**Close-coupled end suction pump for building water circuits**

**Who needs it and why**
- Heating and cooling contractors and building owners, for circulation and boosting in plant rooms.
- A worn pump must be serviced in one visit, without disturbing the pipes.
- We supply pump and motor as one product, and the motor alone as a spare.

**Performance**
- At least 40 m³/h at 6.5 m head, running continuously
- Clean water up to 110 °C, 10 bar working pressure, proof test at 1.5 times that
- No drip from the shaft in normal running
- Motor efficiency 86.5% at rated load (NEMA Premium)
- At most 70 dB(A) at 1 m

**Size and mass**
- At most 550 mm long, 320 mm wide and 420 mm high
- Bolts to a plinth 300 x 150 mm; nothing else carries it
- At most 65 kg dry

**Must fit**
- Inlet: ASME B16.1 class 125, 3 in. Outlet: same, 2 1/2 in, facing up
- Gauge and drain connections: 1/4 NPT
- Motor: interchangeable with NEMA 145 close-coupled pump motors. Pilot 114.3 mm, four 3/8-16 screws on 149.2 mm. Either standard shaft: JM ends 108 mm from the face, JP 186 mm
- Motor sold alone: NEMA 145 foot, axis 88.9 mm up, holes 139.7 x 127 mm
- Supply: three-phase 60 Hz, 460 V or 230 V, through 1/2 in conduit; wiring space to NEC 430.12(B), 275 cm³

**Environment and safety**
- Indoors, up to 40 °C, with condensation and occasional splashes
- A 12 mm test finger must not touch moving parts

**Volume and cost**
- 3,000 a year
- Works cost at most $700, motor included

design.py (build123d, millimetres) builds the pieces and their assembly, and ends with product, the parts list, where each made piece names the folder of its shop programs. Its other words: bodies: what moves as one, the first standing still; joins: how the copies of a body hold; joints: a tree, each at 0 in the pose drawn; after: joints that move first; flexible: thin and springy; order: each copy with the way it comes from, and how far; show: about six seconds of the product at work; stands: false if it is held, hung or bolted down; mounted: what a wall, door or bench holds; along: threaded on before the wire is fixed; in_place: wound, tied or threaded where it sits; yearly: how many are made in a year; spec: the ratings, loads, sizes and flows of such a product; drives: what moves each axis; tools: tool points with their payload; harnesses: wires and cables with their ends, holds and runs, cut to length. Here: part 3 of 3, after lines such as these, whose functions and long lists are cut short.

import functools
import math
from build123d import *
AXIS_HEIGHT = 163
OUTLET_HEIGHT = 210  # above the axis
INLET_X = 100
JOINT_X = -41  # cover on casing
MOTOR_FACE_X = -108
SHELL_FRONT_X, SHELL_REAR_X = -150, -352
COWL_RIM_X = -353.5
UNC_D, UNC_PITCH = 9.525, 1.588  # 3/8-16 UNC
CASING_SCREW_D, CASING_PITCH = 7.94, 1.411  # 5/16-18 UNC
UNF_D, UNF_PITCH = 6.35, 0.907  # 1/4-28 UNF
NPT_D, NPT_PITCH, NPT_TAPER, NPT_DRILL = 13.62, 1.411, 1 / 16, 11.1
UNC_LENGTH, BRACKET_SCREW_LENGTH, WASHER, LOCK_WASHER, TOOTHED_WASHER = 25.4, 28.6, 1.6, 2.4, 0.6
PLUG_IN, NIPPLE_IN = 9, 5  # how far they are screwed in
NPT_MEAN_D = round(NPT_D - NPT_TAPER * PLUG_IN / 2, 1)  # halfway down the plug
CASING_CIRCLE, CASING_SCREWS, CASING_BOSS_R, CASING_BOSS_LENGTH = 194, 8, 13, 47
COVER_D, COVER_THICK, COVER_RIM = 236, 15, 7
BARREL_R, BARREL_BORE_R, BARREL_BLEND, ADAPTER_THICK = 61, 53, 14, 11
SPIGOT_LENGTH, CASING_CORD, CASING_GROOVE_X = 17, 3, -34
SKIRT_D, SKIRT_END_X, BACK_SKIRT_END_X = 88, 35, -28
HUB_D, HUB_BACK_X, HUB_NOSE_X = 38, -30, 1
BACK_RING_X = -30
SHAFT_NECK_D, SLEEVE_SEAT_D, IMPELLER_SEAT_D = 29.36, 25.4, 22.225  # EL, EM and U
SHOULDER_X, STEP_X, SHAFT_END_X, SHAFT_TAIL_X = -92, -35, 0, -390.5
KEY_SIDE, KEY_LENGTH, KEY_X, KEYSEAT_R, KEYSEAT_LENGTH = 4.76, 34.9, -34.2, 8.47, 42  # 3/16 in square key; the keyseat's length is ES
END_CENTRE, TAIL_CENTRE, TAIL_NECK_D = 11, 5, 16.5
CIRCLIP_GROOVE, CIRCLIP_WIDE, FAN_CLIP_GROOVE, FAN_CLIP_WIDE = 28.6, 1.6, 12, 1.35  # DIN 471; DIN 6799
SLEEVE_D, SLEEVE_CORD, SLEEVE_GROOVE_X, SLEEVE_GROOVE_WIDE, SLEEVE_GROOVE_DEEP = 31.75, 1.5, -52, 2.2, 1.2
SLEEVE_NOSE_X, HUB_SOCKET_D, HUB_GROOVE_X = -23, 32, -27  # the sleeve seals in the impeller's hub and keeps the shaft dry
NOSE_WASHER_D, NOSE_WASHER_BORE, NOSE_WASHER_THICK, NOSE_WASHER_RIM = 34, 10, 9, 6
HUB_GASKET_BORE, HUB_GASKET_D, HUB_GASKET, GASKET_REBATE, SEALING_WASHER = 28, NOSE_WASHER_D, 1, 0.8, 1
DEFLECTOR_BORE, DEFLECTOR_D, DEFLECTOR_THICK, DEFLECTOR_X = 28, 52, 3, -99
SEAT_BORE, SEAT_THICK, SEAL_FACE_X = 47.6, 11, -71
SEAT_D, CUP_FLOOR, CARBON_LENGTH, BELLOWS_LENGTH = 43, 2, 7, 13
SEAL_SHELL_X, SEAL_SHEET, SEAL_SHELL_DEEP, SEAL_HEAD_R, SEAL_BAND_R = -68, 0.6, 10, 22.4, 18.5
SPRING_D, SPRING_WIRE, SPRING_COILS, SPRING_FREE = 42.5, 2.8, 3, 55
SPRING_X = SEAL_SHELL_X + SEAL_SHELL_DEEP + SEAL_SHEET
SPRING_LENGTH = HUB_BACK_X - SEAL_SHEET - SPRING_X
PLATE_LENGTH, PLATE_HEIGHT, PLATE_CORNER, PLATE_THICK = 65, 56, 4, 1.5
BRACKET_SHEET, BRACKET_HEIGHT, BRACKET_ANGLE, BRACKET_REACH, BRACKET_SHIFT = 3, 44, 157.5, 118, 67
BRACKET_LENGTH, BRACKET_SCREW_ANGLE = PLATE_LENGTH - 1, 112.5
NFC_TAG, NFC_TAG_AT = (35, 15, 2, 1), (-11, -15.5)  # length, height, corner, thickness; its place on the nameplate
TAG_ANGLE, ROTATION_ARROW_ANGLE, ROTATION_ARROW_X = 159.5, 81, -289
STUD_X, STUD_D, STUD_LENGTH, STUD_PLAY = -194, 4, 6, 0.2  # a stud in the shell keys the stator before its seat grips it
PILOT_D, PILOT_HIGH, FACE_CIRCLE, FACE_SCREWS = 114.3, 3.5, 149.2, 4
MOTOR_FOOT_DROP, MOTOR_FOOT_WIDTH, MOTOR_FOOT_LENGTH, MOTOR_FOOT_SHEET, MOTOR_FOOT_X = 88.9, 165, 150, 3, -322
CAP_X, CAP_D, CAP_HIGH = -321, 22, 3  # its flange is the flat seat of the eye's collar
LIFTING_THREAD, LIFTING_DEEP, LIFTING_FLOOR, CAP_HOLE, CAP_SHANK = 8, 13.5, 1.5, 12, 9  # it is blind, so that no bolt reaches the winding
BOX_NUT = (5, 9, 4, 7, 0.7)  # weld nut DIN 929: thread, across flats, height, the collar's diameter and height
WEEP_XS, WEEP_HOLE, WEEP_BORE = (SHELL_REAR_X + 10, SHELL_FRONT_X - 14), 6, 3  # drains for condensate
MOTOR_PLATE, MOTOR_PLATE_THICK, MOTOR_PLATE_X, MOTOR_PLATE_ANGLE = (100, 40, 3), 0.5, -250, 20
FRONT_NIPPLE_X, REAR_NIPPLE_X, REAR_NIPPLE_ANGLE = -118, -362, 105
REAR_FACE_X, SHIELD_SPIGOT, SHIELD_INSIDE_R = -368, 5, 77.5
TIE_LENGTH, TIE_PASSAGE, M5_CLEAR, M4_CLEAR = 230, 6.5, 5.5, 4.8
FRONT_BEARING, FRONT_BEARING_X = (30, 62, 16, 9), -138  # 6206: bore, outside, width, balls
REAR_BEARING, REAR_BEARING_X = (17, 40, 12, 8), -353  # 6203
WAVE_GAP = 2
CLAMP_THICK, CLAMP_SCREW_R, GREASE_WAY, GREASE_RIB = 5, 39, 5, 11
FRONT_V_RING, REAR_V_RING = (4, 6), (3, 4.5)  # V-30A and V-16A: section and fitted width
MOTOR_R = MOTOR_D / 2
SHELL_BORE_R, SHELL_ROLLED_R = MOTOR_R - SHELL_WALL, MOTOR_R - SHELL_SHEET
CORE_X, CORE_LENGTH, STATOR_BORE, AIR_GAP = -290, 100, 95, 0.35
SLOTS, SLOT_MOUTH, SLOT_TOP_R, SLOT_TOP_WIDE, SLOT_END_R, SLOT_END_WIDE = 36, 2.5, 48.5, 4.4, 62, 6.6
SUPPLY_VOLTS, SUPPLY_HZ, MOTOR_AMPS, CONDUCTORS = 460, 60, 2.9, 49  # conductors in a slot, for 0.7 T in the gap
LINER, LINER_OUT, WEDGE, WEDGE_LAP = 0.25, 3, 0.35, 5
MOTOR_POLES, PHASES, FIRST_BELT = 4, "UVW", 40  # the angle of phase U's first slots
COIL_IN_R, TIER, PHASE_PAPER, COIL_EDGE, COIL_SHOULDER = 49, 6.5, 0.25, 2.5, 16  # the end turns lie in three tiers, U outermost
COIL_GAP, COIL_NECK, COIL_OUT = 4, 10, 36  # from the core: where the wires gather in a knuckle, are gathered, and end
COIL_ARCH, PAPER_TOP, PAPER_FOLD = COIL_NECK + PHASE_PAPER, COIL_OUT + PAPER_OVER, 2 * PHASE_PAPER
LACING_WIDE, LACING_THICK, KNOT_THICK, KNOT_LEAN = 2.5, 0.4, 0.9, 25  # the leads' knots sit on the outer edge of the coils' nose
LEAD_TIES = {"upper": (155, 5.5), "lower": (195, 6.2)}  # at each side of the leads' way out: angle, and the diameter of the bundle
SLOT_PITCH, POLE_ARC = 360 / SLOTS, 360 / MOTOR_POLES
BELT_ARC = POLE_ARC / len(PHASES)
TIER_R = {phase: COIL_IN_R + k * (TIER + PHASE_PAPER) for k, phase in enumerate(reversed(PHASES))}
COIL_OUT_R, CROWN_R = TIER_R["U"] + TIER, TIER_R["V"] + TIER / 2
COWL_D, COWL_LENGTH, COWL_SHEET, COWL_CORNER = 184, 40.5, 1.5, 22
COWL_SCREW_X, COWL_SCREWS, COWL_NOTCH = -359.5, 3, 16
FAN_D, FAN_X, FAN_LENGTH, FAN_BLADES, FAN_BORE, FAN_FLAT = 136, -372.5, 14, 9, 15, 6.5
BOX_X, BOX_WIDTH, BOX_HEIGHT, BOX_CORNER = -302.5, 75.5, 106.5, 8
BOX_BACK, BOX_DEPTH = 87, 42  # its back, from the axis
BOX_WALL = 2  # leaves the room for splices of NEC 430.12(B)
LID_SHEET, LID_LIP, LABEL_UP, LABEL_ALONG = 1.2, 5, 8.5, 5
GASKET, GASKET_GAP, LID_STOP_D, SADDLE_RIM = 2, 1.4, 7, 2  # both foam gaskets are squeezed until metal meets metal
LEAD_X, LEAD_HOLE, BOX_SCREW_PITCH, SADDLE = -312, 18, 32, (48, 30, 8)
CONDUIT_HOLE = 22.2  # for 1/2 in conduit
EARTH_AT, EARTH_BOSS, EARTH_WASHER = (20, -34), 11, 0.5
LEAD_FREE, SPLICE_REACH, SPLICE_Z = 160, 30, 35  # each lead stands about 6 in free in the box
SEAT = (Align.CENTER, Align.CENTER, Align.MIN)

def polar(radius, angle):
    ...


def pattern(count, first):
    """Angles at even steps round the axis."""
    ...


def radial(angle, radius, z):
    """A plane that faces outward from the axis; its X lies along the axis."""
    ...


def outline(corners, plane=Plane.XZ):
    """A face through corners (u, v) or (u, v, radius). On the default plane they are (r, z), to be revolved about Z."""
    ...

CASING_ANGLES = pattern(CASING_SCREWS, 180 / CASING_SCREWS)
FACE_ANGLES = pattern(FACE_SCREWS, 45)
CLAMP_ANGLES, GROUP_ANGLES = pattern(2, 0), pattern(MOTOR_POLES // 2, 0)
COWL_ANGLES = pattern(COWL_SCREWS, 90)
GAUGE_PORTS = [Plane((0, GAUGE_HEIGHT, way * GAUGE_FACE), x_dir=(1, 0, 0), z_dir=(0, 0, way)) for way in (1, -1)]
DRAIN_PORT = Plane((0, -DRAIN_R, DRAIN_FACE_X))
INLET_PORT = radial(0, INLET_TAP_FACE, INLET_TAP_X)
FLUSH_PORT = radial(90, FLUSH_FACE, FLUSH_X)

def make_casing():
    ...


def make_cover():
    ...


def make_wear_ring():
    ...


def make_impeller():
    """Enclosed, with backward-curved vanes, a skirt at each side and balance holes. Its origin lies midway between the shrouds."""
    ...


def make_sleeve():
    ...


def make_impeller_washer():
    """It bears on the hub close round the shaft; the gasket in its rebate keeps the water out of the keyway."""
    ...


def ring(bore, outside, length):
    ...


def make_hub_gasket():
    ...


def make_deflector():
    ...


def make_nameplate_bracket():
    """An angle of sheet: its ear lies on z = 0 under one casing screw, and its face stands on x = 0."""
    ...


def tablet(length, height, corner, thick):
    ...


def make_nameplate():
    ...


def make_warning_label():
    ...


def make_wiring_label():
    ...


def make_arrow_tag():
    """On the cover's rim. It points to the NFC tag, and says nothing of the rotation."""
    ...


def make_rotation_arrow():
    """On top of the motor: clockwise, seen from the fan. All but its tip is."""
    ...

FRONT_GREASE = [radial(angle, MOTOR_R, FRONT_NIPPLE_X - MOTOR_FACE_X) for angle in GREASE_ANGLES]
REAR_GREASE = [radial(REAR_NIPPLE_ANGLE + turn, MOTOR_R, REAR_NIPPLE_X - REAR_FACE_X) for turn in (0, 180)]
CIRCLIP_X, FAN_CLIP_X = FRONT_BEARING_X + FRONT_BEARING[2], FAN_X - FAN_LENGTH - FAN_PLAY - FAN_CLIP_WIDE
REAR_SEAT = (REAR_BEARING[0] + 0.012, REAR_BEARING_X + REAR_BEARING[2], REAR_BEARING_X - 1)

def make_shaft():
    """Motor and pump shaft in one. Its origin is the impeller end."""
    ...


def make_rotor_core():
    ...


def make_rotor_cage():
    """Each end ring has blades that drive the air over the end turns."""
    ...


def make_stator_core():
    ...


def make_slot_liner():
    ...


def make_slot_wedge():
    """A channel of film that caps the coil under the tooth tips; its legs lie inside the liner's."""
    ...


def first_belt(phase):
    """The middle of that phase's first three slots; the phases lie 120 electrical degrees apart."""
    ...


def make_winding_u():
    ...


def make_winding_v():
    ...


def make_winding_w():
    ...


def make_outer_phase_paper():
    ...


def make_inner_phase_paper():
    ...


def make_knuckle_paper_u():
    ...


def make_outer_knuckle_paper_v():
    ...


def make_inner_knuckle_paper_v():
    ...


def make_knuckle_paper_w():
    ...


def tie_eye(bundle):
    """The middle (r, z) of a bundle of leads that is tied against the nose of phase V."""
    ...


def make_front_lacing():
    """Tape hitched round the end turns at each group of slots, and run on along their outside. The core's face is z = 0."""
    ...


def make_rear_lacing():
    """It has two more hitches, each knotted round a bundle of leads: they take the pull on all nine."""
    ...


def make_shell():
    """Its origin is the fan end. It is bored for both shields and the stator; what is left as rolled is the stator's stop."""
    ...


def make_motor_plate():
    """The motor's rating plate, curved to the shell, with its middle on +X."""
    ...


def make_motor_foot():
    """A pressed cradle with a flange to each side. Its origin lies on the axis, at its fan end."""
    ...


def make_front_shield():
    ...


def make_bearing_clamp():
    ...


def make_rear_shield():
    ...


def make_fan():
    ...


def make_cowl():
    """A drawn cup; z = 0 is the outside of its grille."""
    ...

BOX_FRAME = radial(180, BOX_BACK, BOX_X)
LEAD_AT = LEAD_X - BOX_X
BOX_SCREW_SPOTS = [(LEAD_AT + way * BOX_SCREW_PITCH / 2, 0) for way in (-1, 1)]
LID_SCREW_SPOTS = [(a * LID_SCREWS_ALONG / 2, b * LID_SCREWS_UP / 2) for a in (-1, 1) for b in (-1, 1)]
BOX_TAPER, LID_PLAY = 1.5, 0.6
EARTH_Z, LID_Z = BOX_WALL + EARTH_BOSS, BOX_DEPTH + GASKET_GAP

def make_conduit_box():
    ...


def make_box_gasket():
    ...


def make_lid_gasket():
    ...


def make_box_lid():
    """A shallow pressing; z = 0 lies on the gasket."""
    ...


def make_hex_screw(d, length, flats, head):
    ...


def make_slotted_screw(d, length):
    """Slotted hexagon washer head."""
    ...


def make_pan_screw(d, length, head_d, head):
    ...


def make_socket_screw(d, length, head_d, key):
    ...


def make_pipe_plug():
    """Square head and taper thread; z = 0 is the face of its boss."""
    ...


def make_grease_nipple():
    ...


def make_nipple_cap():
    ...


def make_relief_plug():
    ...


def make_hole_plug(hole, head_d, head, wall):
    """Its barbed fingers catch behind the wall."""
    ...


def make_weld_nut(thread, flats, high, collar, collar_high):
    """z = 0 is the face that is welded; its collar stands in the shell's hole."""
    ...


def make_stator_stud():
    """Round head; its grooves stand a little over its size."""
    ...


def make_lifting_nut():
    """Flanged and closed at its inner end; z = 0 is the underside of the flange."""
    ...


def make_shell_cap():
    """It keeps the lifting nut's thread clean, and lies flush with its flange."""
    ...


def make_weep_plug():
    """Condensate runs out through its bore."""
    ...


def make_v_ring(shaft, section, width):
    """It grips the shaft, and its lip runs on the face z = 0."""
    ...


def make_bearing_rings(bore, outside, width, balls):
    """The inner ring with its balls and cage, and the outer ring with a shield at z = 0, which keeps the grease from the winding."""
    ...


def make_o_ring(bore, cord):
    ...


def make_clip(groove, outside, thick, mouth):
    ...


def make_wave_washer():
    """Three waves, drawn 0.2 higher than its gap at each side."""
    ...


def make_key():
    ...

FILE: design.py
def make_seal_seat():
    return ring(SLEEVE_D + 1.5, SEAT_D, SEAT_THICK - CUP_FLOOR)


def make_seat_cup():
    with BuildPart() as cup:
        revolve(outline([(18.5, 0), (SEAT_BORE / 2 - 0.4, 0), (SEAT_BORE / 2 + 0.55, 1.5), (SEAT_BORE / 2 + 0.55, 8.5), (SEAT_D / 2, 8.5),
                         (SEAT_D / 2, CUP_FLOOR), (18.5, CUP_FLOOR)]), Axis.Z)
    return cup.part


def make_carbon_face():
    head = SEAL_HEAD_R
    with BuildPart() as face:
        revolve(outline([(17, 0), (20, 0), (20, 1.5), (head, 2.2), (head, CARBON_LENGTH), (16.4, CARBON_LENGTH), (16.4, 1.5), (17, 1.5)]), Axis.Z)
    return face.part


def make_seal_bellows():
    head, band_r = SEAL_HEAD_R, SEAL_BAND_R
    grip, fold = SLEEVE_D / 2 - 0.5, SEAL_SHELL_X + SEAL_SHELL_DEEP - SEAL_FACE_X - CARBON_LENGTH
    with BuildPart() as bellows:
        revolve(outline([(17, 0), (head, 0), (head, fold), (band_r, fold), (band_r, BELLOWS_LENGTH), (grip, BELLOWS_LENGTH), (grip, 4.2, 0.8),
                         (20.4, 4.2, 1), (20.4, 1.8, 1), (17, 1.8)]), Axis.Z)
    return bellows.part


def make_seal_shell():
    head, band_r = SEAL_HEAD_R, SEAL_BAND_R
    deep, t, band = SEAL_SHELL_DEEP, SEAL_SHEET, SEAL_FACE_X + CARBON_LENGTH + BELLOWS_LENGTH - SEAL_SHELL_X
    with BuildPart() as shell:
        revolve(outline([(head, 0), (head + t, 0), (head + t, deep + t), (band_r + t, deep + t), (band_r + t, band), (band_r, band), (band_r, deep),
                         (head, deep)]), Axis.Z)
    return shell.part


def make_seal_spring():
    """As fitted, with closed and ground ends."""
    closed = SPRING_WIRE + 0.3
    pitch = (SPRING_LENGTH - 2 * closed) / SPRING_COILS
    height = lambda turns: closed * turns + (pitch - closed) * min(max(turns - 1, 0), SPRING_COILS)
    with BuildPart() as spring:
        with BuildLine() as coil:
            Spline(*[(*polar(SPRING_D / 2, 45 * k), height(k / 8)) for k in range(8 * (SPRING_COILS + 2) + 1)])
        with BuildSketch(Plane(coil.line @ 0, z_dir=coil.line % 0)):
            Circle(SPRING_WIRE / 2)
        sweep()
        Box(2 * SPRING_D, 2 * SPRING_D, SPRING_LENGTH, align=SEAT, mode=Mode.INTERSECT)
    return spring.part


def make_spring_retainer():
    t = SEAL_SHEET
    with BuildPart() as cup:
        revolve(outline([(16, 0), (22.9 + t, 0), (22.9 + t, -4), (22.9, -4), (22.9, -t), (16, -t)]), Axis.Z)
    return cup.part


def make_grommet():
    """Its barb catches inside the shell."""
    through, r = BOX_BACK + BOX_WALL - SHELL_ROLLED_R + 0.5, LEAD_HOLE / 2
    with BuildPart() as grommet:
        revolve(outline([(r - 2.5, 1.5, 1), (r + 1.8, 1.5, 1), (r + 1.8, 0), (r + 0.15, 0), (r + 0.15, -through), (r + 0.8, -through),
                         (r - 0.5, -through - 2), (r - 2.5, -through - 2, 1.5)]), Axis.Z)
    return grommet.part


# ---------------------------------------------------------------- Assembly


def on_axis(x):
    """The frame of a piece on the shaft's line, with its origin at x."""
    return Location(Plane((x, 0, AXIS_HEIGHT), x_dir=(0, 1, 0), z_dir=(1, 0, 0)))


def on_circle(x, circle, angle, way=1):
    """A screw's place on a bolt circle; way is the side of its head."""
    return on_axis(x) * Pos(*polar(circle / 2, angle)) * Rot(90 - 90 * way, 0, 0)


def in_shell(angle, x, nut):
    """The place of a weld nut inside the shell."""
    return on_axis(0) * Location(radial(angle, math.sqrt(SHELL_ROLLED_R ** 2 - (nut[1] / 2) ** 2), x))


def on_core_ends(angles):
    """Places on the stator core's rear face, then on its front face; their Z points away from it."""
    return [on_axis(x) * Rot(0, 0, angle) * Rot(turn, 0, 0) for x, turn in ((CORE_X, 180), (CORE_X + CORE_LENGTH, 0)) for angle in angles]


def in_box(x, y, z):
    return on_axis(0) * Location(BOX_FRAME) * Pos(x, y, z)


def box_point(x, y, z):
    return [round(v, 2) for v in in_box(x, y, z).position]


def copies(name, count):
    return [f"{name}-{k + 1}" for k in range(count)]


# Each kind of paper: the phase that it lies on, and its places along each of that phase's coil groups
PAPERS = {"Knuckle paper U": ("U", [0, POLE_ARC]), "Outer knuckle paper V": ("V", [0]), "Inner knuckle paper V": ("V", [POLE_ARC]),
          "Knuckle paper W": ("W", [0, POLE_ARC]), "Outer phase paper": ("U", [POLE_ARC / 2]), "Inner phase paper": ("W", [POLE_ARC / 2])}
PAPER_PLACES = {name: on_core_ends([first_belt(phase) + group + step for step in steps for group in GROUP_ANGLES])
                for name, (phase, steps) in PAPERS.items()}
COVER_BACK_X = JOINT_X - COVER_THICK
SHORT_SCREW_ANGLES = [angle for angle in CASING_ANGLES if angle != BRACKET_SCREW_ANGLE]
ADAPTER_SEAT_X = MOTOR_FACE_X + ADAPTER_THICK
NOSE_SEAT_X = HUB_NOSE_X + NOSE_WASHER_THICK
BOX_SIDE = BOX_HEIGHT / 2 - BOX_DEPTH / 2 * math.tan(math.radians(BOX_TAPER))

if __name__ == "__main__":
    wear_ring, plug, nipple, relief, weep_plug = make_wear_ring(), make_pipe_plug(), make_grease_nipple(), make_relief_plug(), make_weep_plug()
    liner, wedge, outer_paper, inner_paper = make_slot_liner(), make_slot_wedge(), make_outer_phase_paper(), make_inner_phase_paper()
    cap_u, cap_w = make_knuckle_paper_u(), make_knuckle_paper_w()
    outer_cap_v, inner_cap_v = make_outer_knuckle_paper_v(), make_inner_knuckle_paper_v()
    winding_u, winding_v, winding_w = make_winding_u(), make_winding_v(), make_winding_w()
    casing_screw, bracket_screw = [make_hex_screw(CASING_SCREW_D, length, 12.7, 5.2) for length in (UNC_LENGTH, BRACKET_SCREW_LENGTH)]
    casing_washer, toothed_washer, box_nut = ring(8.7, 17.5, WASHER), ring(5.3, 10, TOOTHED_WASHER), make_weld_nut(*BOX_NUT)
    cap_screw, lock_washer = make_hex_screw(UNC_D, UNC_LENGTH, 14.3, 6), make_clip(9.8, 17.3, LOCK_WASHER, 0.8)
    tie, clamp_screw = make_hex_screw(5, TIE_LENGTH, 8, 3.5), make_socket_screw(5, 35, 8.5, 4)
    cowl_screw, lid_screw = make_slotted_screw(4, 8), make_slotted_screw(4, 10)
    box_screw = make_pan_screw(5, 14, 9.5, 3.7)
    front_inner, front_outer = make_bearing_rings(*FRONT_BEARING)
    rear_inner, rear_outer = make_bearing_rings(*REAR_BEARING)
    bracket_place = on_axis(COVER_BACK_X) * Rot(0, 0, BRACKET_ANGLE) * Pos(BRACKET_REACH, -BRACKET_SHIFT)
    plate_place = bracket_place * Location(radial(0, BRACKET_SHEET, BRACKET_LENGTH - PLATE_LENGTH / 2))

    assembly = Compound(children=[
        on_axis(0) * make_casing(),  # Casing-1
        on_axis(0) * make_cover(),  # Cover-1
        on_circle(SKIRT_END_X, 0, 0, -1) * wear_ring,  # Wear ring-1
        on_axis(BACK_RING_X) * wear_ring,  # Wear ring-2
        on_axis(CASING_GROOVE_X) * make_o_ring(160, CASING_CORD),  # Casing O-ring-1
        *[on_circle(COVER_BACK_X, CASING_CIRCLE, angle) * casing_washer for angle in CASING_ANGLES],  # Casing washer
        *[on_circle(COVER_BACK_X, CASING_CIRCLE, angle, -1) * casing_screw for angle in SHORT_SCREW_ANGLES],  # Casing screw
        on_circle(COVER_BACK_X - BRACKET_SHEET, CASING_CIRCLE, BRACKET_SCREW_ANGLE, -1) * bracket_screw,  # Bracket screw-1
        *[on_circle(ADAPTER_SEAT_X, FACE_CIRCLE, angle) * lock_washer for angle in FACE_ANGLES],  # Lock washer
        *[on_circle(ADAPTER_SEAT_X + LOCK_WASHER, FACE_CIRCLE, angle) * cap_screw for angle in FACE_ANGLES],  # Motor screw
        *[on_axis(0) * Location(port) * plug for port in (*GAUGE_PORTS, DRAIN_PORT, INLET_PORT, FLUSH_PORT)],  # Pipe plug
        bracket_place * make_nameplate_bracket(),  # Nameplate bracket-1
        plate_place * make_nameplate(),  # Nameplate-1
        plate_place * Pos(*NFC_TAG_AT, PLATE_THICK) * tablet(*NFC_TAG),  # NFC tag-1
        on_axis(JOINT_X - COVER_THICK / 2 + 0.7) * Rot(0, 0, TAG_ANGLE) * make_arrow_tag(),  # Arrow tag-1
        on_axis(0) * make_impeller(),  # Impeller-1
        on_axis(HUB_GROOVE_X) * make_o_ring(31.5, SLEEVE_CORD),  # Hub O-ring-1
        on_axis(HUB_NOSE_X + (GASKET_REBATE - HUB_GASKET) / 2) * make_hub_gasket(),  # Hub gasket-1
        on_axis(HUB_NOSE_X) * make_impeller_washer(),  # Impeller washer-1
        on_axis(NOSE_SEAT_X) * ring(10.2, 14, SEALING_WASHER),  # Sealing washer-1
        on_axis(NOSE_SEAT_X + SEALING_WASHER) * cap_screw,  # Impeller screw-1
        on_axis(0) * Location(radial(0, KEYSEAT_R, KEY_X + KEY_LENGTH / 2)) * make_key(),  # Key-1
        on_axis(SHOULDER_X) * make_sleeve(),  # Sleeve-1
        on_axis(SLEEVE_GROOVE_X) * make_o_ring(25, SLEEVE_CORD),  # Sleeve O-ring-1
        on_axis(DEFLECTOR_X) * make_deflector(),  # Deflector-1
        on_axis(SEAL_FACE_X - SEAT_THICK) * make_seat_cup(),  # Seat cup-1
        on_axis(SEAL_FACE_X - SEAT_THICK + CUP_FLOOR) * make_seal_seat(),  # Seal seat-1
        on_axis(SEAL_FACE_X) * make_carbon_face(),  # Carbon face-1
        on_axis(SEAL_FACE_X + CARBON_LENGTH) * make_seal_bellows(),  # Seal bellows-1
        on_axis(SEAL_SHELL_X) * make_seal_shell(),  # Seal shell-1
        on_axis(SPRING_X) * make_seal_spring(),  # Seal spring-1
        on_axis(HUB_BACK_X) * make_spring_retainer(),  # Spring retainer-1
        on_axis(0) * make_shaft(),  # Shaft-1
        on_axis(CORE_X) * make_rotor_core(),  # Rotor core-1
        on_axis(CORE_X) * make_rotor_cage(),  # Rotor cage-1
        on_axis(CORE_X) * make_stator_core(),  # Stator core-1
        *[on_axis(CORE_X - LINER_OUT) * Rot(0, 0, angle) * liner for angle in pattern(SLOTS, 0)],  # Slot liner
        *[on_axis(CORE_X - LINER_OUT) * Rot(0, 0, angle) * wedge for angle in pattern(SLOTS, 0)],  # Slot wedge
        *[on_axis(CORE_X) * Rot(0, 0, angle) * winding_u for angle in GROUP_ANGLES],  # Winding U
        *[on_axis(CORE_X) * Rot(0, 0, angle) * winding_v for angle in GROUP_ANGLES],  # Winding V
        *[on_axis(CORE_X) * Rot(0, 0, angle) * winding_w for angle in GROUP_ANGLES],  # Winding W
        *[place * cap_u for place in PAPER_PLACES["Knuckle paper U"]],  # Knuckle paper U
        *[place * outer_cap_v for place in PAPER_PLACES["Outer knuckle paper V"]],  # Outer knuckle paper V
        *[place * inner_cap_v for place in PAPER_PLACES["Inner knuckle paper V"]],  # Inner knuckle paper V
        *[place * cap_w for place in PAPER_PLACES["Knuckle paper W"]],  # Knuckle paper W
        *[place * outer_paper for place in PAPER_PLACES["Outer phase paper"]],  # Outer phase paper
        *[place * inner_paper for place in PAPER_PLACES["Inner phase paper"]],  # Inner phase paper
        on_axis(CORE_X + CORE_LENGTH) * make_front_lacing(),  # Front lacing-1
        on_axis(CORE_X) * make_rear_lacing(),  # Rear lacing-1
        on_axis(SHELL_REAR_X) * make_shell(),  # Shell-1
        on_axis(MOTOR_FOOT_X) * make_motor_foot(),  # Motor foot-1
        on_axis(0) * Location(radial(90, MOTOR_R, CAP_X)) * make_lifting_nut(),  # Lifting nut-1
        *[in_shell(180, BOX_X + x, BOX_NUT) * box_nut for x, _ in BOX_SCREW_SPOTS],  # Box nut
        on_axis(0) * Location(radial(0, MOTOR_R, STUD_X)) * make_stator_stud(),  # Stator stud-1
        on_axis(0) * Location(radial(90, MOTOR_R + CAP_HIGH, CAP_X)) * make_shell_cap(),  # Shell cap-1
        *[on_axis(0) * Location(radial(270, MOTOR_R, x)) * weep_plug for x in WEEP_XS],  # Weep plug

        on_axis(MOTOR_PLATE_X) * Rot(0, 0, MOTOR_PLATE_ANGLE) * make_motor_plate(),  # Motor plate-1
        on_axis(ROTATION_ARROW_X) * Rot(0, 0, ROTATION_ARROW_ANGLE) * Rot(180, 0, 0) * make_rotation_arrow(),  # Rotation arrow-1
        on_axis(MOTOR_FACE_X) * make_front_shield(),  # Front shield-1
        on_axis(FRONT_BEARING_X) * front_inner,  # Front bearing inner-1
        on_axis(FRONT_BEARING_X) * front_outer,  # Front bearing outer-1
        on_axis(CIRCLIP_X) * make_clip(CIRCLIP_GROOVE, 35.6, 1.5, 4),  # Circlip-1
        on_axis(FRONT_BEARING_X - CLAMP_THICK) * make_bearing_clamp(),  # Bearing clamp-1
        *[on_circle(MOTOR_FACE_X, 2 * CLAMP_SCREW_R, angle) * clamp_screw for angle in CLAMP_ANGLES],  # Clamp screw
        on_axis(REAR_FACE_X) * make_rear_shield(),  # Rear shield-1
        on_circle(REAR_SEAT[1], 0, 0, -1) * rear_inner,  # Rear bearing inner-1
        on_circle(REAR_SEAT[1], 0, 0, -1) * rear_outer,  # Rear bearing outer-1
        on_axis(REAR_BEARING_X - WAVE_GAP) * make_wave_washer(),  # Wave washer-1
        *[on_circle(REAR_FACE_X, FACE_CIRCLE, angle, -1) * toothed_washer for angle in FACE_ANGLES],  # Bolt lock washer
        *[on_circle(REAR_FACE_X - TOOTHED_WASHER, FACE_CIRCLE, angle, -1) * tie for angle in FACE_ANGLES],  # Through bolt
        on_axis(MOTOR_FACE_X) * Location(FRONT_GREASE[0]) * nipple,  # Grease nipple-1
        on_axis(REAR_FACE_X) * Location(REAR_GREASE[0]) * nipple,  # Grease nipple-2
        on_axis(REAR_FACE_X) * Location(REAR_GREASE[0]) * make_nipple_cap(),  # Nipple cap-1
        on_axis(MOTOR_FACE_X) * Location(FRONT_GREASE[1]) * relief,  # Relief plug-1
        on_axis(REAR_FACE_X) * Location(REAR_GREASE[1]) * relief,  # Relief plug-2
        on_axis(MOTOR_FACE_X) * make_v_ring(SHAFT_NECK_D, *FRONT_V_RING),  # Front V-ring-1
        on_circle(REAR_FACE_X, 0, 0, -1) * make_v_ring(TAIL_NECK_D, *REAR_V_RING),  # Rear V-ring-1
        on_axis(FAN_X) * make_fan(),  # Fan-1
        on_axis(FAN_CLIP_X + FAN_CLIP_WIDE - 1.3) * make_clip(FAN_CLIP_GROOVE, 23, 1.3, 10.3),  # Fan clip-1
        on_axis(COWL_RIM_X - COWL_LENGTH) * make_cowl(),  # Cowl-1
        *[on_axis(0) * Location(radial(angle, COWL_D / 2, COWL_SCREW_X)) * Rot(0, 0, 110) * cowl_screw for angle in COWL_ANGLES],  # Cowl screw
        in_box(0, 0, 0) * make_conduit_box(),  # Conduit box-1
        in_box(0, 0, 0) * make_box_gasket(),  # Box gasket-1
        *[in_box(*spot, BOX_WALL) * toothed_washer for spot in BOX_SCREW_SPOTS],  # Box lock washer
        *[in_box(*spot, BOX_WALL + TOOTHED_WASHER) * box_screw for spot in BOX_SCREW_SPOTS],  # Box screw
        in_box(LEAD_AT, 0, BOX_WALL) * make_grommet(),  # Grommet-1
        in_box(*EARTH_AT, EARTH_Z) * ring(4.3, 8, EARTH_WASHER),  # Earth lock washer-1
        in_box(*EARTH_AT, EARTH_Z + EARTH_WASHER) * make_pan_screw(4, 8, 8, 3.1),  # Earth screw-1
        in_box(0, -BOX_SIDE, BOX_DEPTH / 2) * Rot(90 + BOX_TAPER, 0, 0) * make_hole_plug(CONDUIT_HOLE, 26, 1, BOX_WALL),  # Conduit plug-1
        in_box(0, 0, BOX_DEPTH + (GASKET_GAP - GASKET) / 2) * make_lid_gasket(),  # Lid gasket-1
        in_box(0, 0, LID_Z) * make_box_lid(),  # Box lid-1
        *[in_box(*spot, LID_Z + LID_SHEET) * Rot(0, 0, 90) * lid_screw for spot in LID_SCREW_SPOTS],  # Lid screw
        in_box(0, LABEL_UP, LID_Z + LID_SHEET) * make_warning_label(),  # Warning label-1
        in_box(LABEL_ALONG, BOX_SIDE, BOX_DEPTH / 2) * Rot(-90 - BOX_TAPER, 0, 0) * make_wiring_label(),  # Wiring label-1
    ])

GREEN = "#1e695e paint"  # the top coat is sprayed on the assembled pump, screws and plugs too; it is listed piece by piece
FRONT, BACK, NEAR, UP = [1, 0, 0], [-1, 0, 0], [0, -1, 0], [0, 0, 1]
LACING_TAPE = f"braided polyester lacing tape {LACING_WIDE} x {LACING_THICK}"
SEAT_SET = "mechanical seal seat 1 1/4 in, ceramic in an EPDM cup"
HEAD_SET = f"mechanical seal head 1 1/4 in: carbon face, EPDM bellows, stainless shell, retainer and spring, free length {SPRING_FREE}"


def made(folder, material, finish, **more):
    return {"folder": folder, "material": material, "finish": finish, **more}


def screw(name, d, pitch, length, finish=GREEN, material="steel", plain=0):
    return {"bought": name, "material": material, "finish": finish,
            "threads": [{"male": True, "d": d, "pitch": pitch, "from": [0, 0, -plain], "to": [0, 0, -length]}]}


def weld_nut(size, pitch):
    d, _, high, _, collar_high = size
    return {"bought": f"hexagon weld nut DIN 929 M{d}", "material": "cold-heading steel C10C", "finish": GREEN,
            "threads": [{"male": False, "d": d, "pitch": pitch, "from": [0, 0, collar_high], "to": [0, 0, -high]}]}


def toothed(d):
    return {"bought": f"toothed lock washer DIN 6798 M{d}", "material": "spring steel", "finish": "zinc steel"}


def put(names, way, travel):
    return {"put": names if isinstance(names, list) else [names], "from": way, "travel": travel}


def outward(angle):
    return [0, *[round(v, 4) for v in polar(1, angle)]]


def from_the_side(name, angles, lift):
    """Steps for copies on a bolt circle that come in radially, and then along the axis."""
    return [{"put": [copy], "path": [[lift, 0, 0], [70 * v for v in outward(angle)]]} for copy, angle in zip(copies(name, len(angles)), angles)]


def winding_at(angle):
    """The coil group that fills the slot at that angle."""
    belt = round((angle - FIRST_BELT) / BELT_ARC)
    phase = PHASES[-belt % len(PHASES)]
    return f"Winding {phase}-{1 + round((angle - first_belt(phase)) / POLE_ARC) % MOTOR_POLES // 2}"


def behind_core(radius, angle, distance):
    """A point among the end turns at the fan end."""
    return [round(v, 2) for v in on_circle(CORE_X - distance, 2 * radius, angle).position]


def coil_end(phase, angle, way):
    """Where a lead, brazed to a phase's wire and sleeved, leaves the crown of a coil group, slanting round the axis (way 1 or -1)."""
    group = 1 + int((angle - first_belt(phase)) % 360 > 180)
    return {"on": f"Winding {phase}-{group}", "by": "lead", "at": behind_core(TIER_R[phase] + TIER / 2, angle, COIL_OUT),
            "out": [-1, *outward(angle + 90 * way)[1:]]}


def laced(angle, group, radius, lift):
    """Glass tape round the leads on the crown of the end turns."""
    return {"by": "tape", "on": group, "at": behind_core(radius, angle, COIL_OUT + lift), "along": outward(angle + 90)}


def lead_tie(angle, bundle):
    radius, distance = tie_eye(bundle)
    return {"by": "Rear lacing-1", "at": behind_core(radius, angle, distance), "along": outward(angle + 90)}


def crown(*angles, radius=CROWN_R):
    return [behind_core(radius, angle, PAPER_TOP + 3) for angle in angles]


def sleeved(*via):
    """A run over the end turns, in class H glass sleeving."""
    return {"via": list(via), "cover": "white sleeve"}


def folded(x, way):
    """The way of the leads to one splice: they are folded up (way 1) or down (-1) in the box, and back under its lid."""
    return [box_point(LEAD_AT + share * (x - LEAD_AT), way * y, z) for share, y, z in ((0.2, 12, 17), (0.7, 32, 13), (0.9, 44, 23), (1, 32, SPLICE_Z))]


# NEMA MG 1 nine-lead star: each lead's phase, place on the crown, way round the end turns, colour and splice
LEADS = {"T1": ("U", 78, 1, "blue", "L1"), "T4": ("U", 115, 1, "yellow", "U"), "T7": ("U", 235, -1, "pink", "U"),
         "T2": ("V", 109, 1, "white", "L2"), "T5": ("V", 119, 1, "black", "V"), "T8": ("V", 295, -1, "red", "V"),
         "T3": ("W", 230, -1, "orange", "L3"), "T6": ("W", 240, -1, "grey", "W"), "T9": ("W", 355, -1, "brown", "W")}
LEAD_WIRE = "AWG18 {} silicone 600 V"  # 150 C motor lead wire: it lies on the winding, and goes through the varnish oven with it
# The twist-on splices in the box: their place along it, and the way their leads are folded
SPLICES = {"U": (-24, 1), "V": (-6, 1), "W": (12, 1), "L1": (-18, -1), "L2": (0, -1), "L3": (7, -1)}
PAPER_COPIES = {name: copies(name, len(places)) for name, places in PAPER_PLACES.items()}
RATED_RPM, RATED_TORQUE, WORKING_BAR = 1750, 8.1, 12
SHAFT_THRUST = round(WORKING_BAR / 10 * math.pi / 4 * SLEEVE_D ** 2)  # the working pressure on the sleeve's section

product = {
    "name": "Close-coupled end suction pump",
    "yearly": 3000,
    "pieces": {
        "Casing": made("casing", "cast iron", GREEN),  # all the iron is ASTM A48 class 30
        "Cover": made("cover", "cast iron", GREEN),
        "Wear ring": made("wear_ring", "bronze CuSn12", "bronze"),
        "Impeller": made("impeller", "bronze CuSn12", "bronze"),
        "Impeller washer": made("impeller_washer", "stainless steel 303", "stainless steel"),
        "Hub gasket": made("hub_gasket", "rubber EPDM", "black rubber"),
        "Sleeve": made("sleeve", "bronze CuSn12", "bronze"),
        "Deflector": made("deflector", "rubber EPDM", "black rubber"),
        "Nameplate bracket": made("nameplate_bracket", "structural steel S355", GREEN),
        "Nameplate": made("nameplate", "aluminium 5052-H32", "black paint"),
        "Arrow tag": made("arrow_tag", "PET", "white plastic", flexible=True),
        "Warning label": made("warning_label", "PET", "white plastic"),
        "Wiring label": made("wiring_label", "PET", "white plastic"),
        "Shaft": made("shaft", "steel C45", "steel"),
        "Rotor core": made("rotor_core", "electrical steel M270-50A", "steel"),
        "Rotor cage": made("rotor_cage", "aluminium 170.1", "aluminium"),  # rotor ingot, 99.7% pure, 59% IACS
        "Stator core": made("stator_core", "electrical steel M270-50A", "steel"),
        "Slot liner": made("slot_liner", "polyester film", "white plastic", flexible=True),
        "Slot wedge": made("slot_wedge", "polyester film", "white plastic", flexible=True),
        "Winding U": made("winding_u", "copper winding", "copper"),
        "Winding V": made("winding_v", "copper winding", "copper"),
        "Winding W": made("winding_w", "copper winding", "copper"),
        "Knuckle paper U": made("knuckle_paper_u", "aramid paper", "white plastic", flexible=True),
        "Outer knuckle paper V": made("outer_knuckle_paper_v", "aramid paper", "white plastic", flexible=True),
        "Inner knuckle paper V": made("inner_knuckle_paper_v", "aramid paper", "white plastic", flexible=True),
        "Knuckle paper W": made("knuckle_paper_w", "aramid paper", "white plastic", flexible=True),
        "Outer phase paper": made("outer_phase_paper", "aramid paper", "white plastic", flexible=True),
        "Inner phase paper": made("inner_phase_paper", "aramid paper", "white plastic", flexible=True),
        "Shell": made("shell", "mild steel S235", GREEN),
        "Motor foot": made("motor_foot", "steel DC01", GREEN),
        "Motor plate": made("motor_plate", "aluminium 5052-H32", "aluminium"),
        "Front shield": made("front_shield", "cast iron", GREEN),
        "Rear shield": made("rear_shield", "cast iron", GREEN),
        "Bearing clamp": made("bearing_clamp", "structural steel S355", "zinc steel"),
        "Fan": made("fan", "PP-GF30", "black plastic"),
        "Cowl": made("cowl", "steel DC01", GREEN),
        "Conduit box": made("conduit_box", "aluminium A380", GREEN),
        "Box gasket": made("box_gasket", "foam", "black rubber"),
        "Lid gasket": made("lid_gasket", "foam", "black rubber"),
        "Box lid": made("box_lid", "steel DC01", GREEN),
        "Rotation arrow": made("rotation_arrow", "PET", "white plastic", flexible=True),
        "NFC tag": {"bought": "self-adhesive on-metal NFC tag 35 x 15", "material": "PET", "finish": "#56a73f plastic", "grams": 1},
        "Casing O-ring": {"bought": "ORING 160x3", "material": "rubber EPDM"},
        "Sleeve O-ring": {"bought": "ORING 25x1.5", "material": "rubber EPDM"},
        "Hub O-ring": {"bought": "ORING 31.5x1.5", "material": "rubber EPDM"},
        "Casing screw": screw("hex cap screw 5/16-18 x 1 in, grade 5", CASING_SCREW_D, CASING_PITCH, UNC_LENGTH),
        "Bracket screw": screw("hex cap screw 5/16-18 x 1 1/8 in, grade 5", CASING_SCREW_D, CASING_PITCH, BRACKET_SCREW_LENGTH),
        "Casing washer": {"bought": "SAE flat washer 5/16 in", "material": "steel", "finish": GREEN},
        "Motor screw": screw("hex cap screw 3/8-16 x 1 in, grade 5", UNC_D, UNC_PITCH, UNC_LENGTH),
        "Lock washer": {"bought": "split lock washer 3/8 in", "material": "steel", "finish": GREEN},
        "Impeller screw": screw("stainless hex cap screw 3/8-16 x 1 in, with locking patch", UNC_D, UNC_PITCH, UNC_LENGTH,
                                "stainless steel", "stainless steel 304"),
        "Sealing washer": {"bought": "copper sealing ring DIN 7603 10x14x1", "material": "copper", "finish": "copper"},
        "Pipe plug": screw("square head pipe plug 1/4 NPT", NPT_MEAN_D, NPT_PITCH, PLUG_IN),  # two turns past hand-tight, with pipe sealant
        "Key": {"bought": "stainless parallel key 3/16 in square, 1 3/8 in long", "material": "stainless steel 304", "finish": "stainless steel"},
        "Seal seat": {"bought": SEAT_SET, "material": "ceramic Al2O3", "finish": "white plastic"},
        "Seat cup": {"bought": SEAT_SET, "material": "rubber EPDM", "finish": "black rubber"},
        "Carbon face": {"bought": HEAD_SET, "material": "graphite", "finish": "dark grey plastic"},
        "Seal bellows": {"bought": HEAD_SET, "material": "rubber EPDM", "finish": "black rubber"},
        "Seal shell": {"bought": HEAD_SET, "material": "stainless steel 304", "finish": "stainless steel"},
        "Seal spring": {"bought": HEAD_SET, "material": "stainless steel 304", "finish": "stainless steel"},
        "Spring retainer": {"bought": HEAD_SET, "material": "stainless steel 304", "finish": "stainless steel"},
        "Front bearing inner": {"bought": "deep groove ball bearing 6206-Z C3", "material": "bearing steel 100Cr6", "finish": "steel"},
        "Front bearing outer": {"bought": "deep groove ball bearing 6206-Z C3", "material": "bearing steel 100Cr6", "finish": "steel"},
        "Rear bearing inner": {"bought": "deep groove ball bearing 6203-Z C3", "material": "bearing steel 100Cr6", "finish": "steel"},
        "Rear bearing outer": {"bought": "deep groove ball bearing 6203-Z C3", "material": "bearing steel 100Cr6", "finish": "steel"},
        "Circlip": {"bought": "circlip DIN 471 30x1.5", "material": "spring steel", "finish": "blackened steel", "flexible": True},
        "Wave washer": {"bought": "wave spring washer 33 x 39.2 x 0.4, free height 3.2", "material": "spring steel",
                        "finish": "blackened steel", "flexible": True},
        "Clamp screw": screw("socket cap screw M5x35, with locking patch", 5, 0.8, 35, "blackened steel", plain=13),
        "Bolt lock washer": toothed(5),
        "Through bolt": screw(f"hex through bolt M5x{TIE_LENGTH}", 5, 0.8, TIE_LENGTH, "zinc steel", plain=TIE_LENGTH - 25),
        "Grease nipple": screw("grease nipple 1/4-28", UNF_D, UNF_PITCH, NIPPLE_IN),
        "Nipple cap": {"bought": "dust cap for a grease nipple", "material": "TPE", "finish": "white plastic"},
        "Relief plug": screw("slotted grease relief plug 1/4-28", UNF_D, UNF_PITCH, NIPPLE_IN),
        "Front V-ring": {"bought": "V-ring seal V-30A", "material": "rubber NBR", "finish": "black rubber"},
        "Rear V-ring": {"bought": "V-ring seal V-16A", "material": "rubber NBR", "finish": "black rubber"},
        "Front lacing": {"bought": LACING_TAPE, "material": "polyester fabric", "finish": "#e8dfb8 plastic", "flexible": True},
        "Rear lacing": {"bought": LACING_TAPE, "material": "polyester fabric", "finish": "#e8dfb8 plastic", "flexible": True},
        "Lifting nut": {"bought": f"closed-end flanged weld nut M{LIFTING_THREAD}", "material": "cold-heading steel C10C", "finish": GREEN,
                        "threads": [{"male": False, "d": LIFTING_THREAD, "pitch": 1.25, "from": [0, 0, CAP_HIGH], "to": [0, 0, CAP_HIGH - LIFTING_DEEP]}]},
        "Box nut": weld_nut(BOX_NUT, 0.8),
        "Stator stud": {"bought": f"round head grooved pin ISO 8746 {STUD_D}x{STUD_LENGTH}", "material": "steel", "finish": GREEN},
        "Shell cap": screw("slotted headless blanking plug M8", LIFTING_THREAD, 1.25, CAP_SHANK, material="PA6"),
        "Weep plug": {"bought": "push-in drain and breather plug 6", "material": "rubber NBR", "finish": "black rubber"},
        "Conduit plug": {"bought": "snap-in hole plug 7/8 in", "material": "PA6", "finish": GREEN},
        "Fan clip": {"bought": "DIN6799 12"},
        "Cowl screw": screw("slotted hex washer head screw M4x8, serrated", 4, 0.7, 8),
        "Lid screw": screw("slotted hex washer head screw M4x10, serrated", 4, 0.7, 10),
        "Box lock washer": toothed(5),
        "Box screw": {"bought": "ISO7045 M5x14"},
        "Earth lock washer": toothed(4),
        "Earth screw": {"bought": "ISO7045 M4x8"},
        "Grommet": {"bought": "rubber lead grommet 18 x 13", "material": "rubber CR", "finish": "black rubber"},
    },
    "bodies": {
        "frame": ["Casing-1"],
        "rotor": ["Shaft-1", "Rotor core-1", "Rotor cage-1", "Front bearing inner-1", "Rear bearing inner-1", "Circlip-1", "Fan-1", "Fan clip-1",
                  "Deflector-1", "Sleeve-1", "Sleeve O-ring-1", "Carbon face-1", "Seal bellows-1", "Seal shell-1", "Seal spring-1",
                  "Spring retainer-1", "Key-1", "Impeller-1", "Hub gasket-1", "Impeller washer-1", "Sealing washer-1", "Impeller screw-1",
                  "Hub O-ring-1", "Front V-ring-1", "Rear V-ring-1"],
    },
    "joins": [
        ["Wear ring-1", "Casing-1", "press"], ["Wear ring-2", "Cover-1", "press"], ["Seat cup-1", "Cover-1", "press"],
        ["Seal bellows-1", "Sleeve-1", "press"], ["Deflector-1", "Shaft-1", "press"],
        ["Nameplate-1", "Nameplate bracket-1", "glue"], ["NFC tag-1", "Nameplate-1", "glue"],
        ["Arrow tag-1", "Cover-1", "glue"], ["Rotation arrow-1", "Shell-1", "glue"],
        ["Warning label-1", "Box lid-1", "glue"], ["Wiring label-1", "Conduit box-1", "glue"], ["Motor plate-1", "Shell-1", "glue"],
        ["Rotor core-1", "Shaft-1", "press"],  # shrunk on hot
        ["Rotor cage-1", "Rotor core-1", "overmould"],  # die cast through the core's slots
        ["Front bearing inner-1", "Shaft-1", "press"], ["Rear bearing inner-1", "Shaft-1", "press"],
        ["Motor foot-1", "Shell-1", "weld"],  # along both crests of the cradle; the shell is bored afterward
        ["Stator stud-1", "Shell-1", "press"], ["Stator core-1", "Shell-1", "press"],
        ["Lifting nut-1", "Shell-1", "weld"],  # all round its flange
        *[[nut, "Shell-1", "weld"] for nut in copies("Box nut", 2)],  # projection welds
        ["Front V-ring-1", "Shaft-1", "press"], ["Rear V-ring-1", "Shaft-1", "press"],
        *[[plug, "Shell-1", "press"] for plug in copies("Weep plug", 2)],
        ["Grommet-1", "Conduit box-1", "press"],  # its barb, like the weep plugs', also catches inside the shell
        ["Conduit plug-1", "Conduit box-1", "snap"],
        ["Nipple cap-1", "Grease nipple-2", "press"],
        # The glue is the varnish in which the wound and laced stator is dipped
        *[[liner, "Stator core-1", "glue"] for liner in copies("Slot liner", SLOTS)],
        *[[name, winding_at(slot * SLOT_PITCH), "glue"] for piece in ("Slot liner", "Slot wedge") for slot, name in enumerate(copies(piece, SLOTS))],
        *[[paper, f"Winding {phase}-{k % 2 + 1}", "glue"] for name, (phase, _) in PAPERS.items() for k, paper in enumerate(PAPER_COPIES[name])],
        ["Front lacing-1", "Winding U-1", "glue"], ["Rear lacing-1", "Winding U-1", "glue"],  # tied round all three phases first
    ],
    "joints": [{"name": "shaft", "type": "hinge", "on": "frame", "moves": "rotor", "at": [FRONT_BEARING_X, 0, AXIS_HEIGHT], "axis": FRONT}],
    # 2 hp at 1,750 rpm, direct; it starts with at least 14.5 N m, and stalls at about 33
    "drives": [{"joint": "shaft", "by": ["Stator core-1", "Rotor core-1"], "rated": RATED_TORQUE, "peak": 24, "speed": 6 * RATED_RPM, "brake": False}],
    "tools": [{"on": "Impeller-1", "at": [0, 0, AXIS_HEIGHT], "payload_kg": 0.4}],  # the water in the impeller
    "stands": False,  # the motor overhangs the casing's feet, which must be bolted down
    "mounted": ["Casing-1"],
    # Supply: 460 V, three phases, 60 Hz, 2.9 A, from a starter with isolator, 6 A time-delay fuses and overload relay that stands
    # apart. Its conduit enters the box from below; its phases are spliced to the leads T1, T2 and T3, and its earth goes under the
    # earth screw. The first half of each phase lies from T1 to T4, T2 to T5 and T3 to T6; the second from T7, T8 and T9 to the star
    # point on the end turns. For 460 V, T4-T7, T5-T8 and T6-T9 are spliced; for 230 V and 5.8 A, T1-T7, T2-T8, T3-T9 and T4-T5-T6.
    # All nine leads are knotted into the rear lacing before they leave by the grommet.
    # The box is bonded to the shell by its screws, toothed washers and weld nuts. There is no other load, and no sensor.
    "harnesses": [
        {"name": "Star point", "after": "Rear lacing-1",  # crimped, capped with glass sleeving, and taped down
         "ends": {"U": coil_end("U", 310, 1), "V": coil_end("V", 357, 1), "W": coil_end("W", 20, 1),
                  "star": {"by": "splice", "at": behind_core(CROWN_R - TIER, 75, PAPER_TOP + 3), "along": outward(75 + 90)}},
         "holds": {"tape": laced(55, "Winding W-2", CROWN_R - TIER, 3)},
         "runs": [sleeved("U", 118, *crown(340, 10, radius=CROWN_R + TIER), *crown(30), "tape"), sleeved("V", 61, *crown(25), "tape"),
                  sleeved("W", 34, "tape"), sleeved("tape", 18, "star")],
         "wires": [["N", f"{phase}.1", "star.1", LEAD_WIRE.format("black"), MOTOR_AMPS] for phase in PHASES]},
        {"name": "Motor leads", "after": "Rear lacing-1",
         "ends": {**{lead: coil_end(*place) for lead, (*place, _, _) in LEADS.items()},
                  **{name: {"by": "splice", "at": box_point(x, -SPLICE_REACH * way, SPLICE_Z), "along": UP, "after": "Grommet-1", "fitted_in_place": True}
                     for name, (x, way) in SPLICES.items()}},
         "holds": {**{name: lead_tie(*tie) for name, tie in LEAD_TIES.items()}, "bottom": laced(265, "Winding U-2", CROWN_R + TIER, 2.5),
                   "grommet": {"at": behind_core(SHELL_ROLLED_R - 1, 180, CORE_X - LEAD_X), "along": NEAR}},
         "runs": [sleeved("T1", 92, *crown(105, 125, radius=CROWN_R + TIER), "upper"), sleeved("T4", 48, "upper"),
                  sleeved("T2", 52, "upper"), sleeved("T5", 43, "upper"),
                  sleeved("T9", 96, *crown(325, radius=CROWN_R - TIER), *crown(290, radius=CROWN_R + TIER), "bottom"), sleeved("T8", 35, "bottom"),
                  sleeved("bottom", 83, *crown(245, 225, radius=CROWN_R + TIER), "lower"),
                  sleeved("T7", 48, "lower"), sleeved("T6", 50, "lower"), sleeved("T3", 41, "lower"),
                  ["upper", 38, "grommet"], ["lower", 30, "grommet"],
                  *[["grommet", LEAD_FREE, *folded(*place), name] for name, place in SPLICES.items()]],
         "wires": [[splice, f"{lead}.1", f"{splice}.1", LEAD_WIRE.format(colour), MOTOR_AMPS] for lead, (*_, colour, splice) in LEADS.items()]},
    ],
    "order": [
        {"put": ["Shell-1"]},
        put("Lifting nut-1", UP, 30),
        put(copies("Box nut", 2), outward(0), 30),
        put("Motor foot-1", outward(270), 30),
        put("Stator stud-1", outward(0), 15),
        {"group": "stator", "steps": [
            {"put": ["Stator core-1"]},
            put(copies("Slot liner", SLOTS), FRONT, 115),
            put(copies("Slot wedge", SLOTS), FRONT, 115),  # each goes in together with its coil
            # The papers are tucked in between one phase and the next as the coils go in
            *[put(half, way, 45) for papers in PAPER_COPIES.values()
              for half, way in ((papers[:len(papers) // 2], BACK), (papers[len(papers) // 2:], FRONT))],
            *[{"put": [group], "in_place": "wound"} for phase in PHASES for group in copies(f"Winding {phase}", 2)],
            {"put": ["Front lacing-1"], "in_place": "tied"},
            {"put": ["Rear lacing-1"], "in_place": "tied"}]},
        put("@stator", FRONT, 185),  # down to the shoulder; its leads are then fed out through the shell from the open fan end
        put("Box gasket-1", NEAR, 20),
        put("Conduit box-1", NEAR, 30),
        put(copies("Box lock washer", 2), NEAR, 50),
        put(copies("Box screw", 2), NEAR, 60),
        put("Grommet-1", NEAR, 60),
        {"group": "rotor", "steps": [
            {"put": ["Rotor core-1"]},
            put("Rotor cage-1", FRONT, 120),  # it is cast in the core, not slid in
            put("Shaft-1", FRONT, 220),  # the core's outside is then ground true to the bearing seats, and the rotor is balanced
            put("Bearing clamp-1", FRONT, 150),
            put(["Front bearing inner-1", "Front bearing outer-1"], FRONT, 150),
            put("Circlip-1", FRONT, 130),
            put(["Rear bearing inner-1", "Rear bearing outer-1"], BACK, 60),
            put("Front shield-1", FRONT, 165),
            put(copies("Clamp screw", 2), FRONT, 45)]},  # 2 N m
        put("@rotor", FRONT, 255),
        put("Wave washer-1", BACK, 50),
        put("Rear shield-1", BACK, 65),
        put(copies("Bolt lock washer", FACE_SCREWS), BACK, 30),
        put(copies("Through bolt", FACE_SCREWS), BACK, 235),
        put("Grease nipple-1", UP, 15),
        put("Relief plug-1", outward(270), 15),
        put("Grease nipple-2", outward(REAR_NIPPLE_ANGLE), 15),
        put("Relief plug-2", outward(REAR_NIPPLE_ANGLE + 180), 15),
        put("Shell cap-1", UP, 15),
        put(copies("Weep plug", 2), outward(270), 15),
        put("Front V-ring-1", FRONT, 115),
        put("Rear V-ring-1", BACK, 30),
        put("Fan-1", BACK, 30),
        put("Fan clip-1", NEAR, 30),
        put("Cowl-1", BACK, 55),
        *[put(name, outward(angle), 15) for name, angle in zip(copies("Cowl screw", COWL_SCREWS), COWL_ANGLES)],
        put("Earth lock washer-1", NEAR, 50),
        put("Earth screw-1", NEAR, 50),
        put("Conduit plug-1", outward(270 + BOX_TAPER), 15),
        put("Lid gasket-1", NEAR, 15),
        put("Box lid-1", NEAR, 25),
        put(copies("Lid screw", 4), NEAR, 20),
        put("Deflector-1", FRONT, 110),
        {"group": "sleeve", "steps": [{"put": ["Sleeve-1"]}, put("Sleeve O-ring-1", BACK, 55)]},
        put("@sleeve", FRONT, 100),
        {"group": "cover", "steps": [
            {"put": ["Cover-1"]},
            put("Wear ring-2", FRONT, 25),
            put(["Seat cup-1", "Seal seat-1"], FRONT, 75),
            put("Pipe plug-5", UP, 60),
            put("Casing O-ring-1", FRONT, 30)]},
        put("@cover", FRONT, 120),
        *from_the_side("Lock washer", FACE_ANGLES, 5),
        *from_the_side("Motor screw", FACE_ANGLES, UNC_LENGTH + 0.5),
        put(["Carbon face-1", "Seal bellows-1", "Seal shell-1", "Seal spring-1", "Spring retainer-1"], FRONT, 80),
        put("Key-1", FRONT, 45),
        {"group": "impeller", "steps": [{"put": ["Impeller-1"]}, put("Hub O-ring-1", BACK, 15)]},
        put("@impeller", FRONT, 45),
        put("Hub gasket-1", FRONT, 45),
        put("Impeller washer-1", FRONT, 45),
        put("Sealing washer-1", FRONT, 45),
        put("Impeller screw-1", FRONT, 65),  # 17 N m
        {"group": "casing", "steps": [{"put": ["Casing-1"]}, put("Wear ring-1", BACK, 90)]},
        put("@casing", FRONT, 110),
        *from_the_side("Casing washer", CASING_ANGLES, -10),
        put("Nameplate bracket-1", outward(BRACKET_ANGLE), 70),
        *from_the_side("Casing screw", SHORT_SCREW_ANGLES, -UNC_LENGTH - 9),
        *from_the_side("Bracket screw", [BRACKET_SCREW_ANGLE], -BRACKET_SCREW_LENGTH - 3),
        put(["Pipe plug-1", "Pipe plug-3"], FRONT, 15),
        put("Pipe plug-2", BACK, 15),
        put("Pipe plug-4", outward(0), 15),
        put("Nameplate-1", outward(BRACKET_ANGLE), 15),
        put("NFC tag-1", outward(BRACKET_ANGLE), 15),
        put("Rotation arrow-1", outward(ROTATION_ARROW_ANGLE), 15),
        put("Motor plate-1", outward(MOTOR_PLATE_ANGLE), 15),
        put("Arrow tag-1", outward(TAG_ANGLE), 15),
        put("Warning label-1", NEAR, 15),
        put("Wiring label-1", UP, 15),
        put("Nipple cap-1", outward(REAR_NIPPLE_ANGLE), 15),
    ],
    "show": [{"move": {"shaft": 360}, "seconds": 2}, {"move": {"shaft": 2520}, "seconds": 4, "steady": True}],
    "spec": {
        "size": [494, 287, 373],
        "grams": 50000,
        "volts": SUPPLY_VOLTS, "watts": 1720,
        "mates": [["Casing-1", "class 150 flange 3", [INLET_X, 0, AXIS_HEIGHT], FRONT],
                  ["Casing-1", "class 125 flange 2 1/2", [0, 0, AXIS_HEIGHT + OUTLET_HEIGHT], UP],
                  ["Casing-1", "1/4 NPT"], ["Cover-1", "1/4 NPT"], ["Impeller-1", "keyed hub 7/8 in"],
                  ["Shaft-1", "shaft seat 6206"], ["Front shield-1", "housing seat 6206"],
                  ["Shaft-1", "shaft seat 6203"], ["Rear shield-1", "housing seat 6203"]],
        # Duty: 43.9 m3/h at 7.3 m, which takes about 1.35 kW at the shaft. The forces are torques, in N mm
        "work": [{"drive": "shaft", "by": "motor", "out": "shaft", "travel": 360, "newtons": 7400, "rated": 1000 * RATED_TORQUE}],
        "loads": [{"in": "Casing-1", "bar": WORKING_BAR}, {"joint": "shaft", "newton_metres": RATED_TORQUE},
                  {"on": "Impeller-1", "newtons": SHAFT_THRUST, "way": BACK, "at": [HUB_NOSE_X, 0, AXIS_HEIGHT]}],
        "flows": [{"of": "water", "bar": WORKING_BAR, "in": [INLET_X - 12, 0, AXIS_HEIGHT], "out": [0, 0, AXIS_HEIGHT + OUTLET_HEIGHT - 10],
                   "bore": 10}],
    },
}
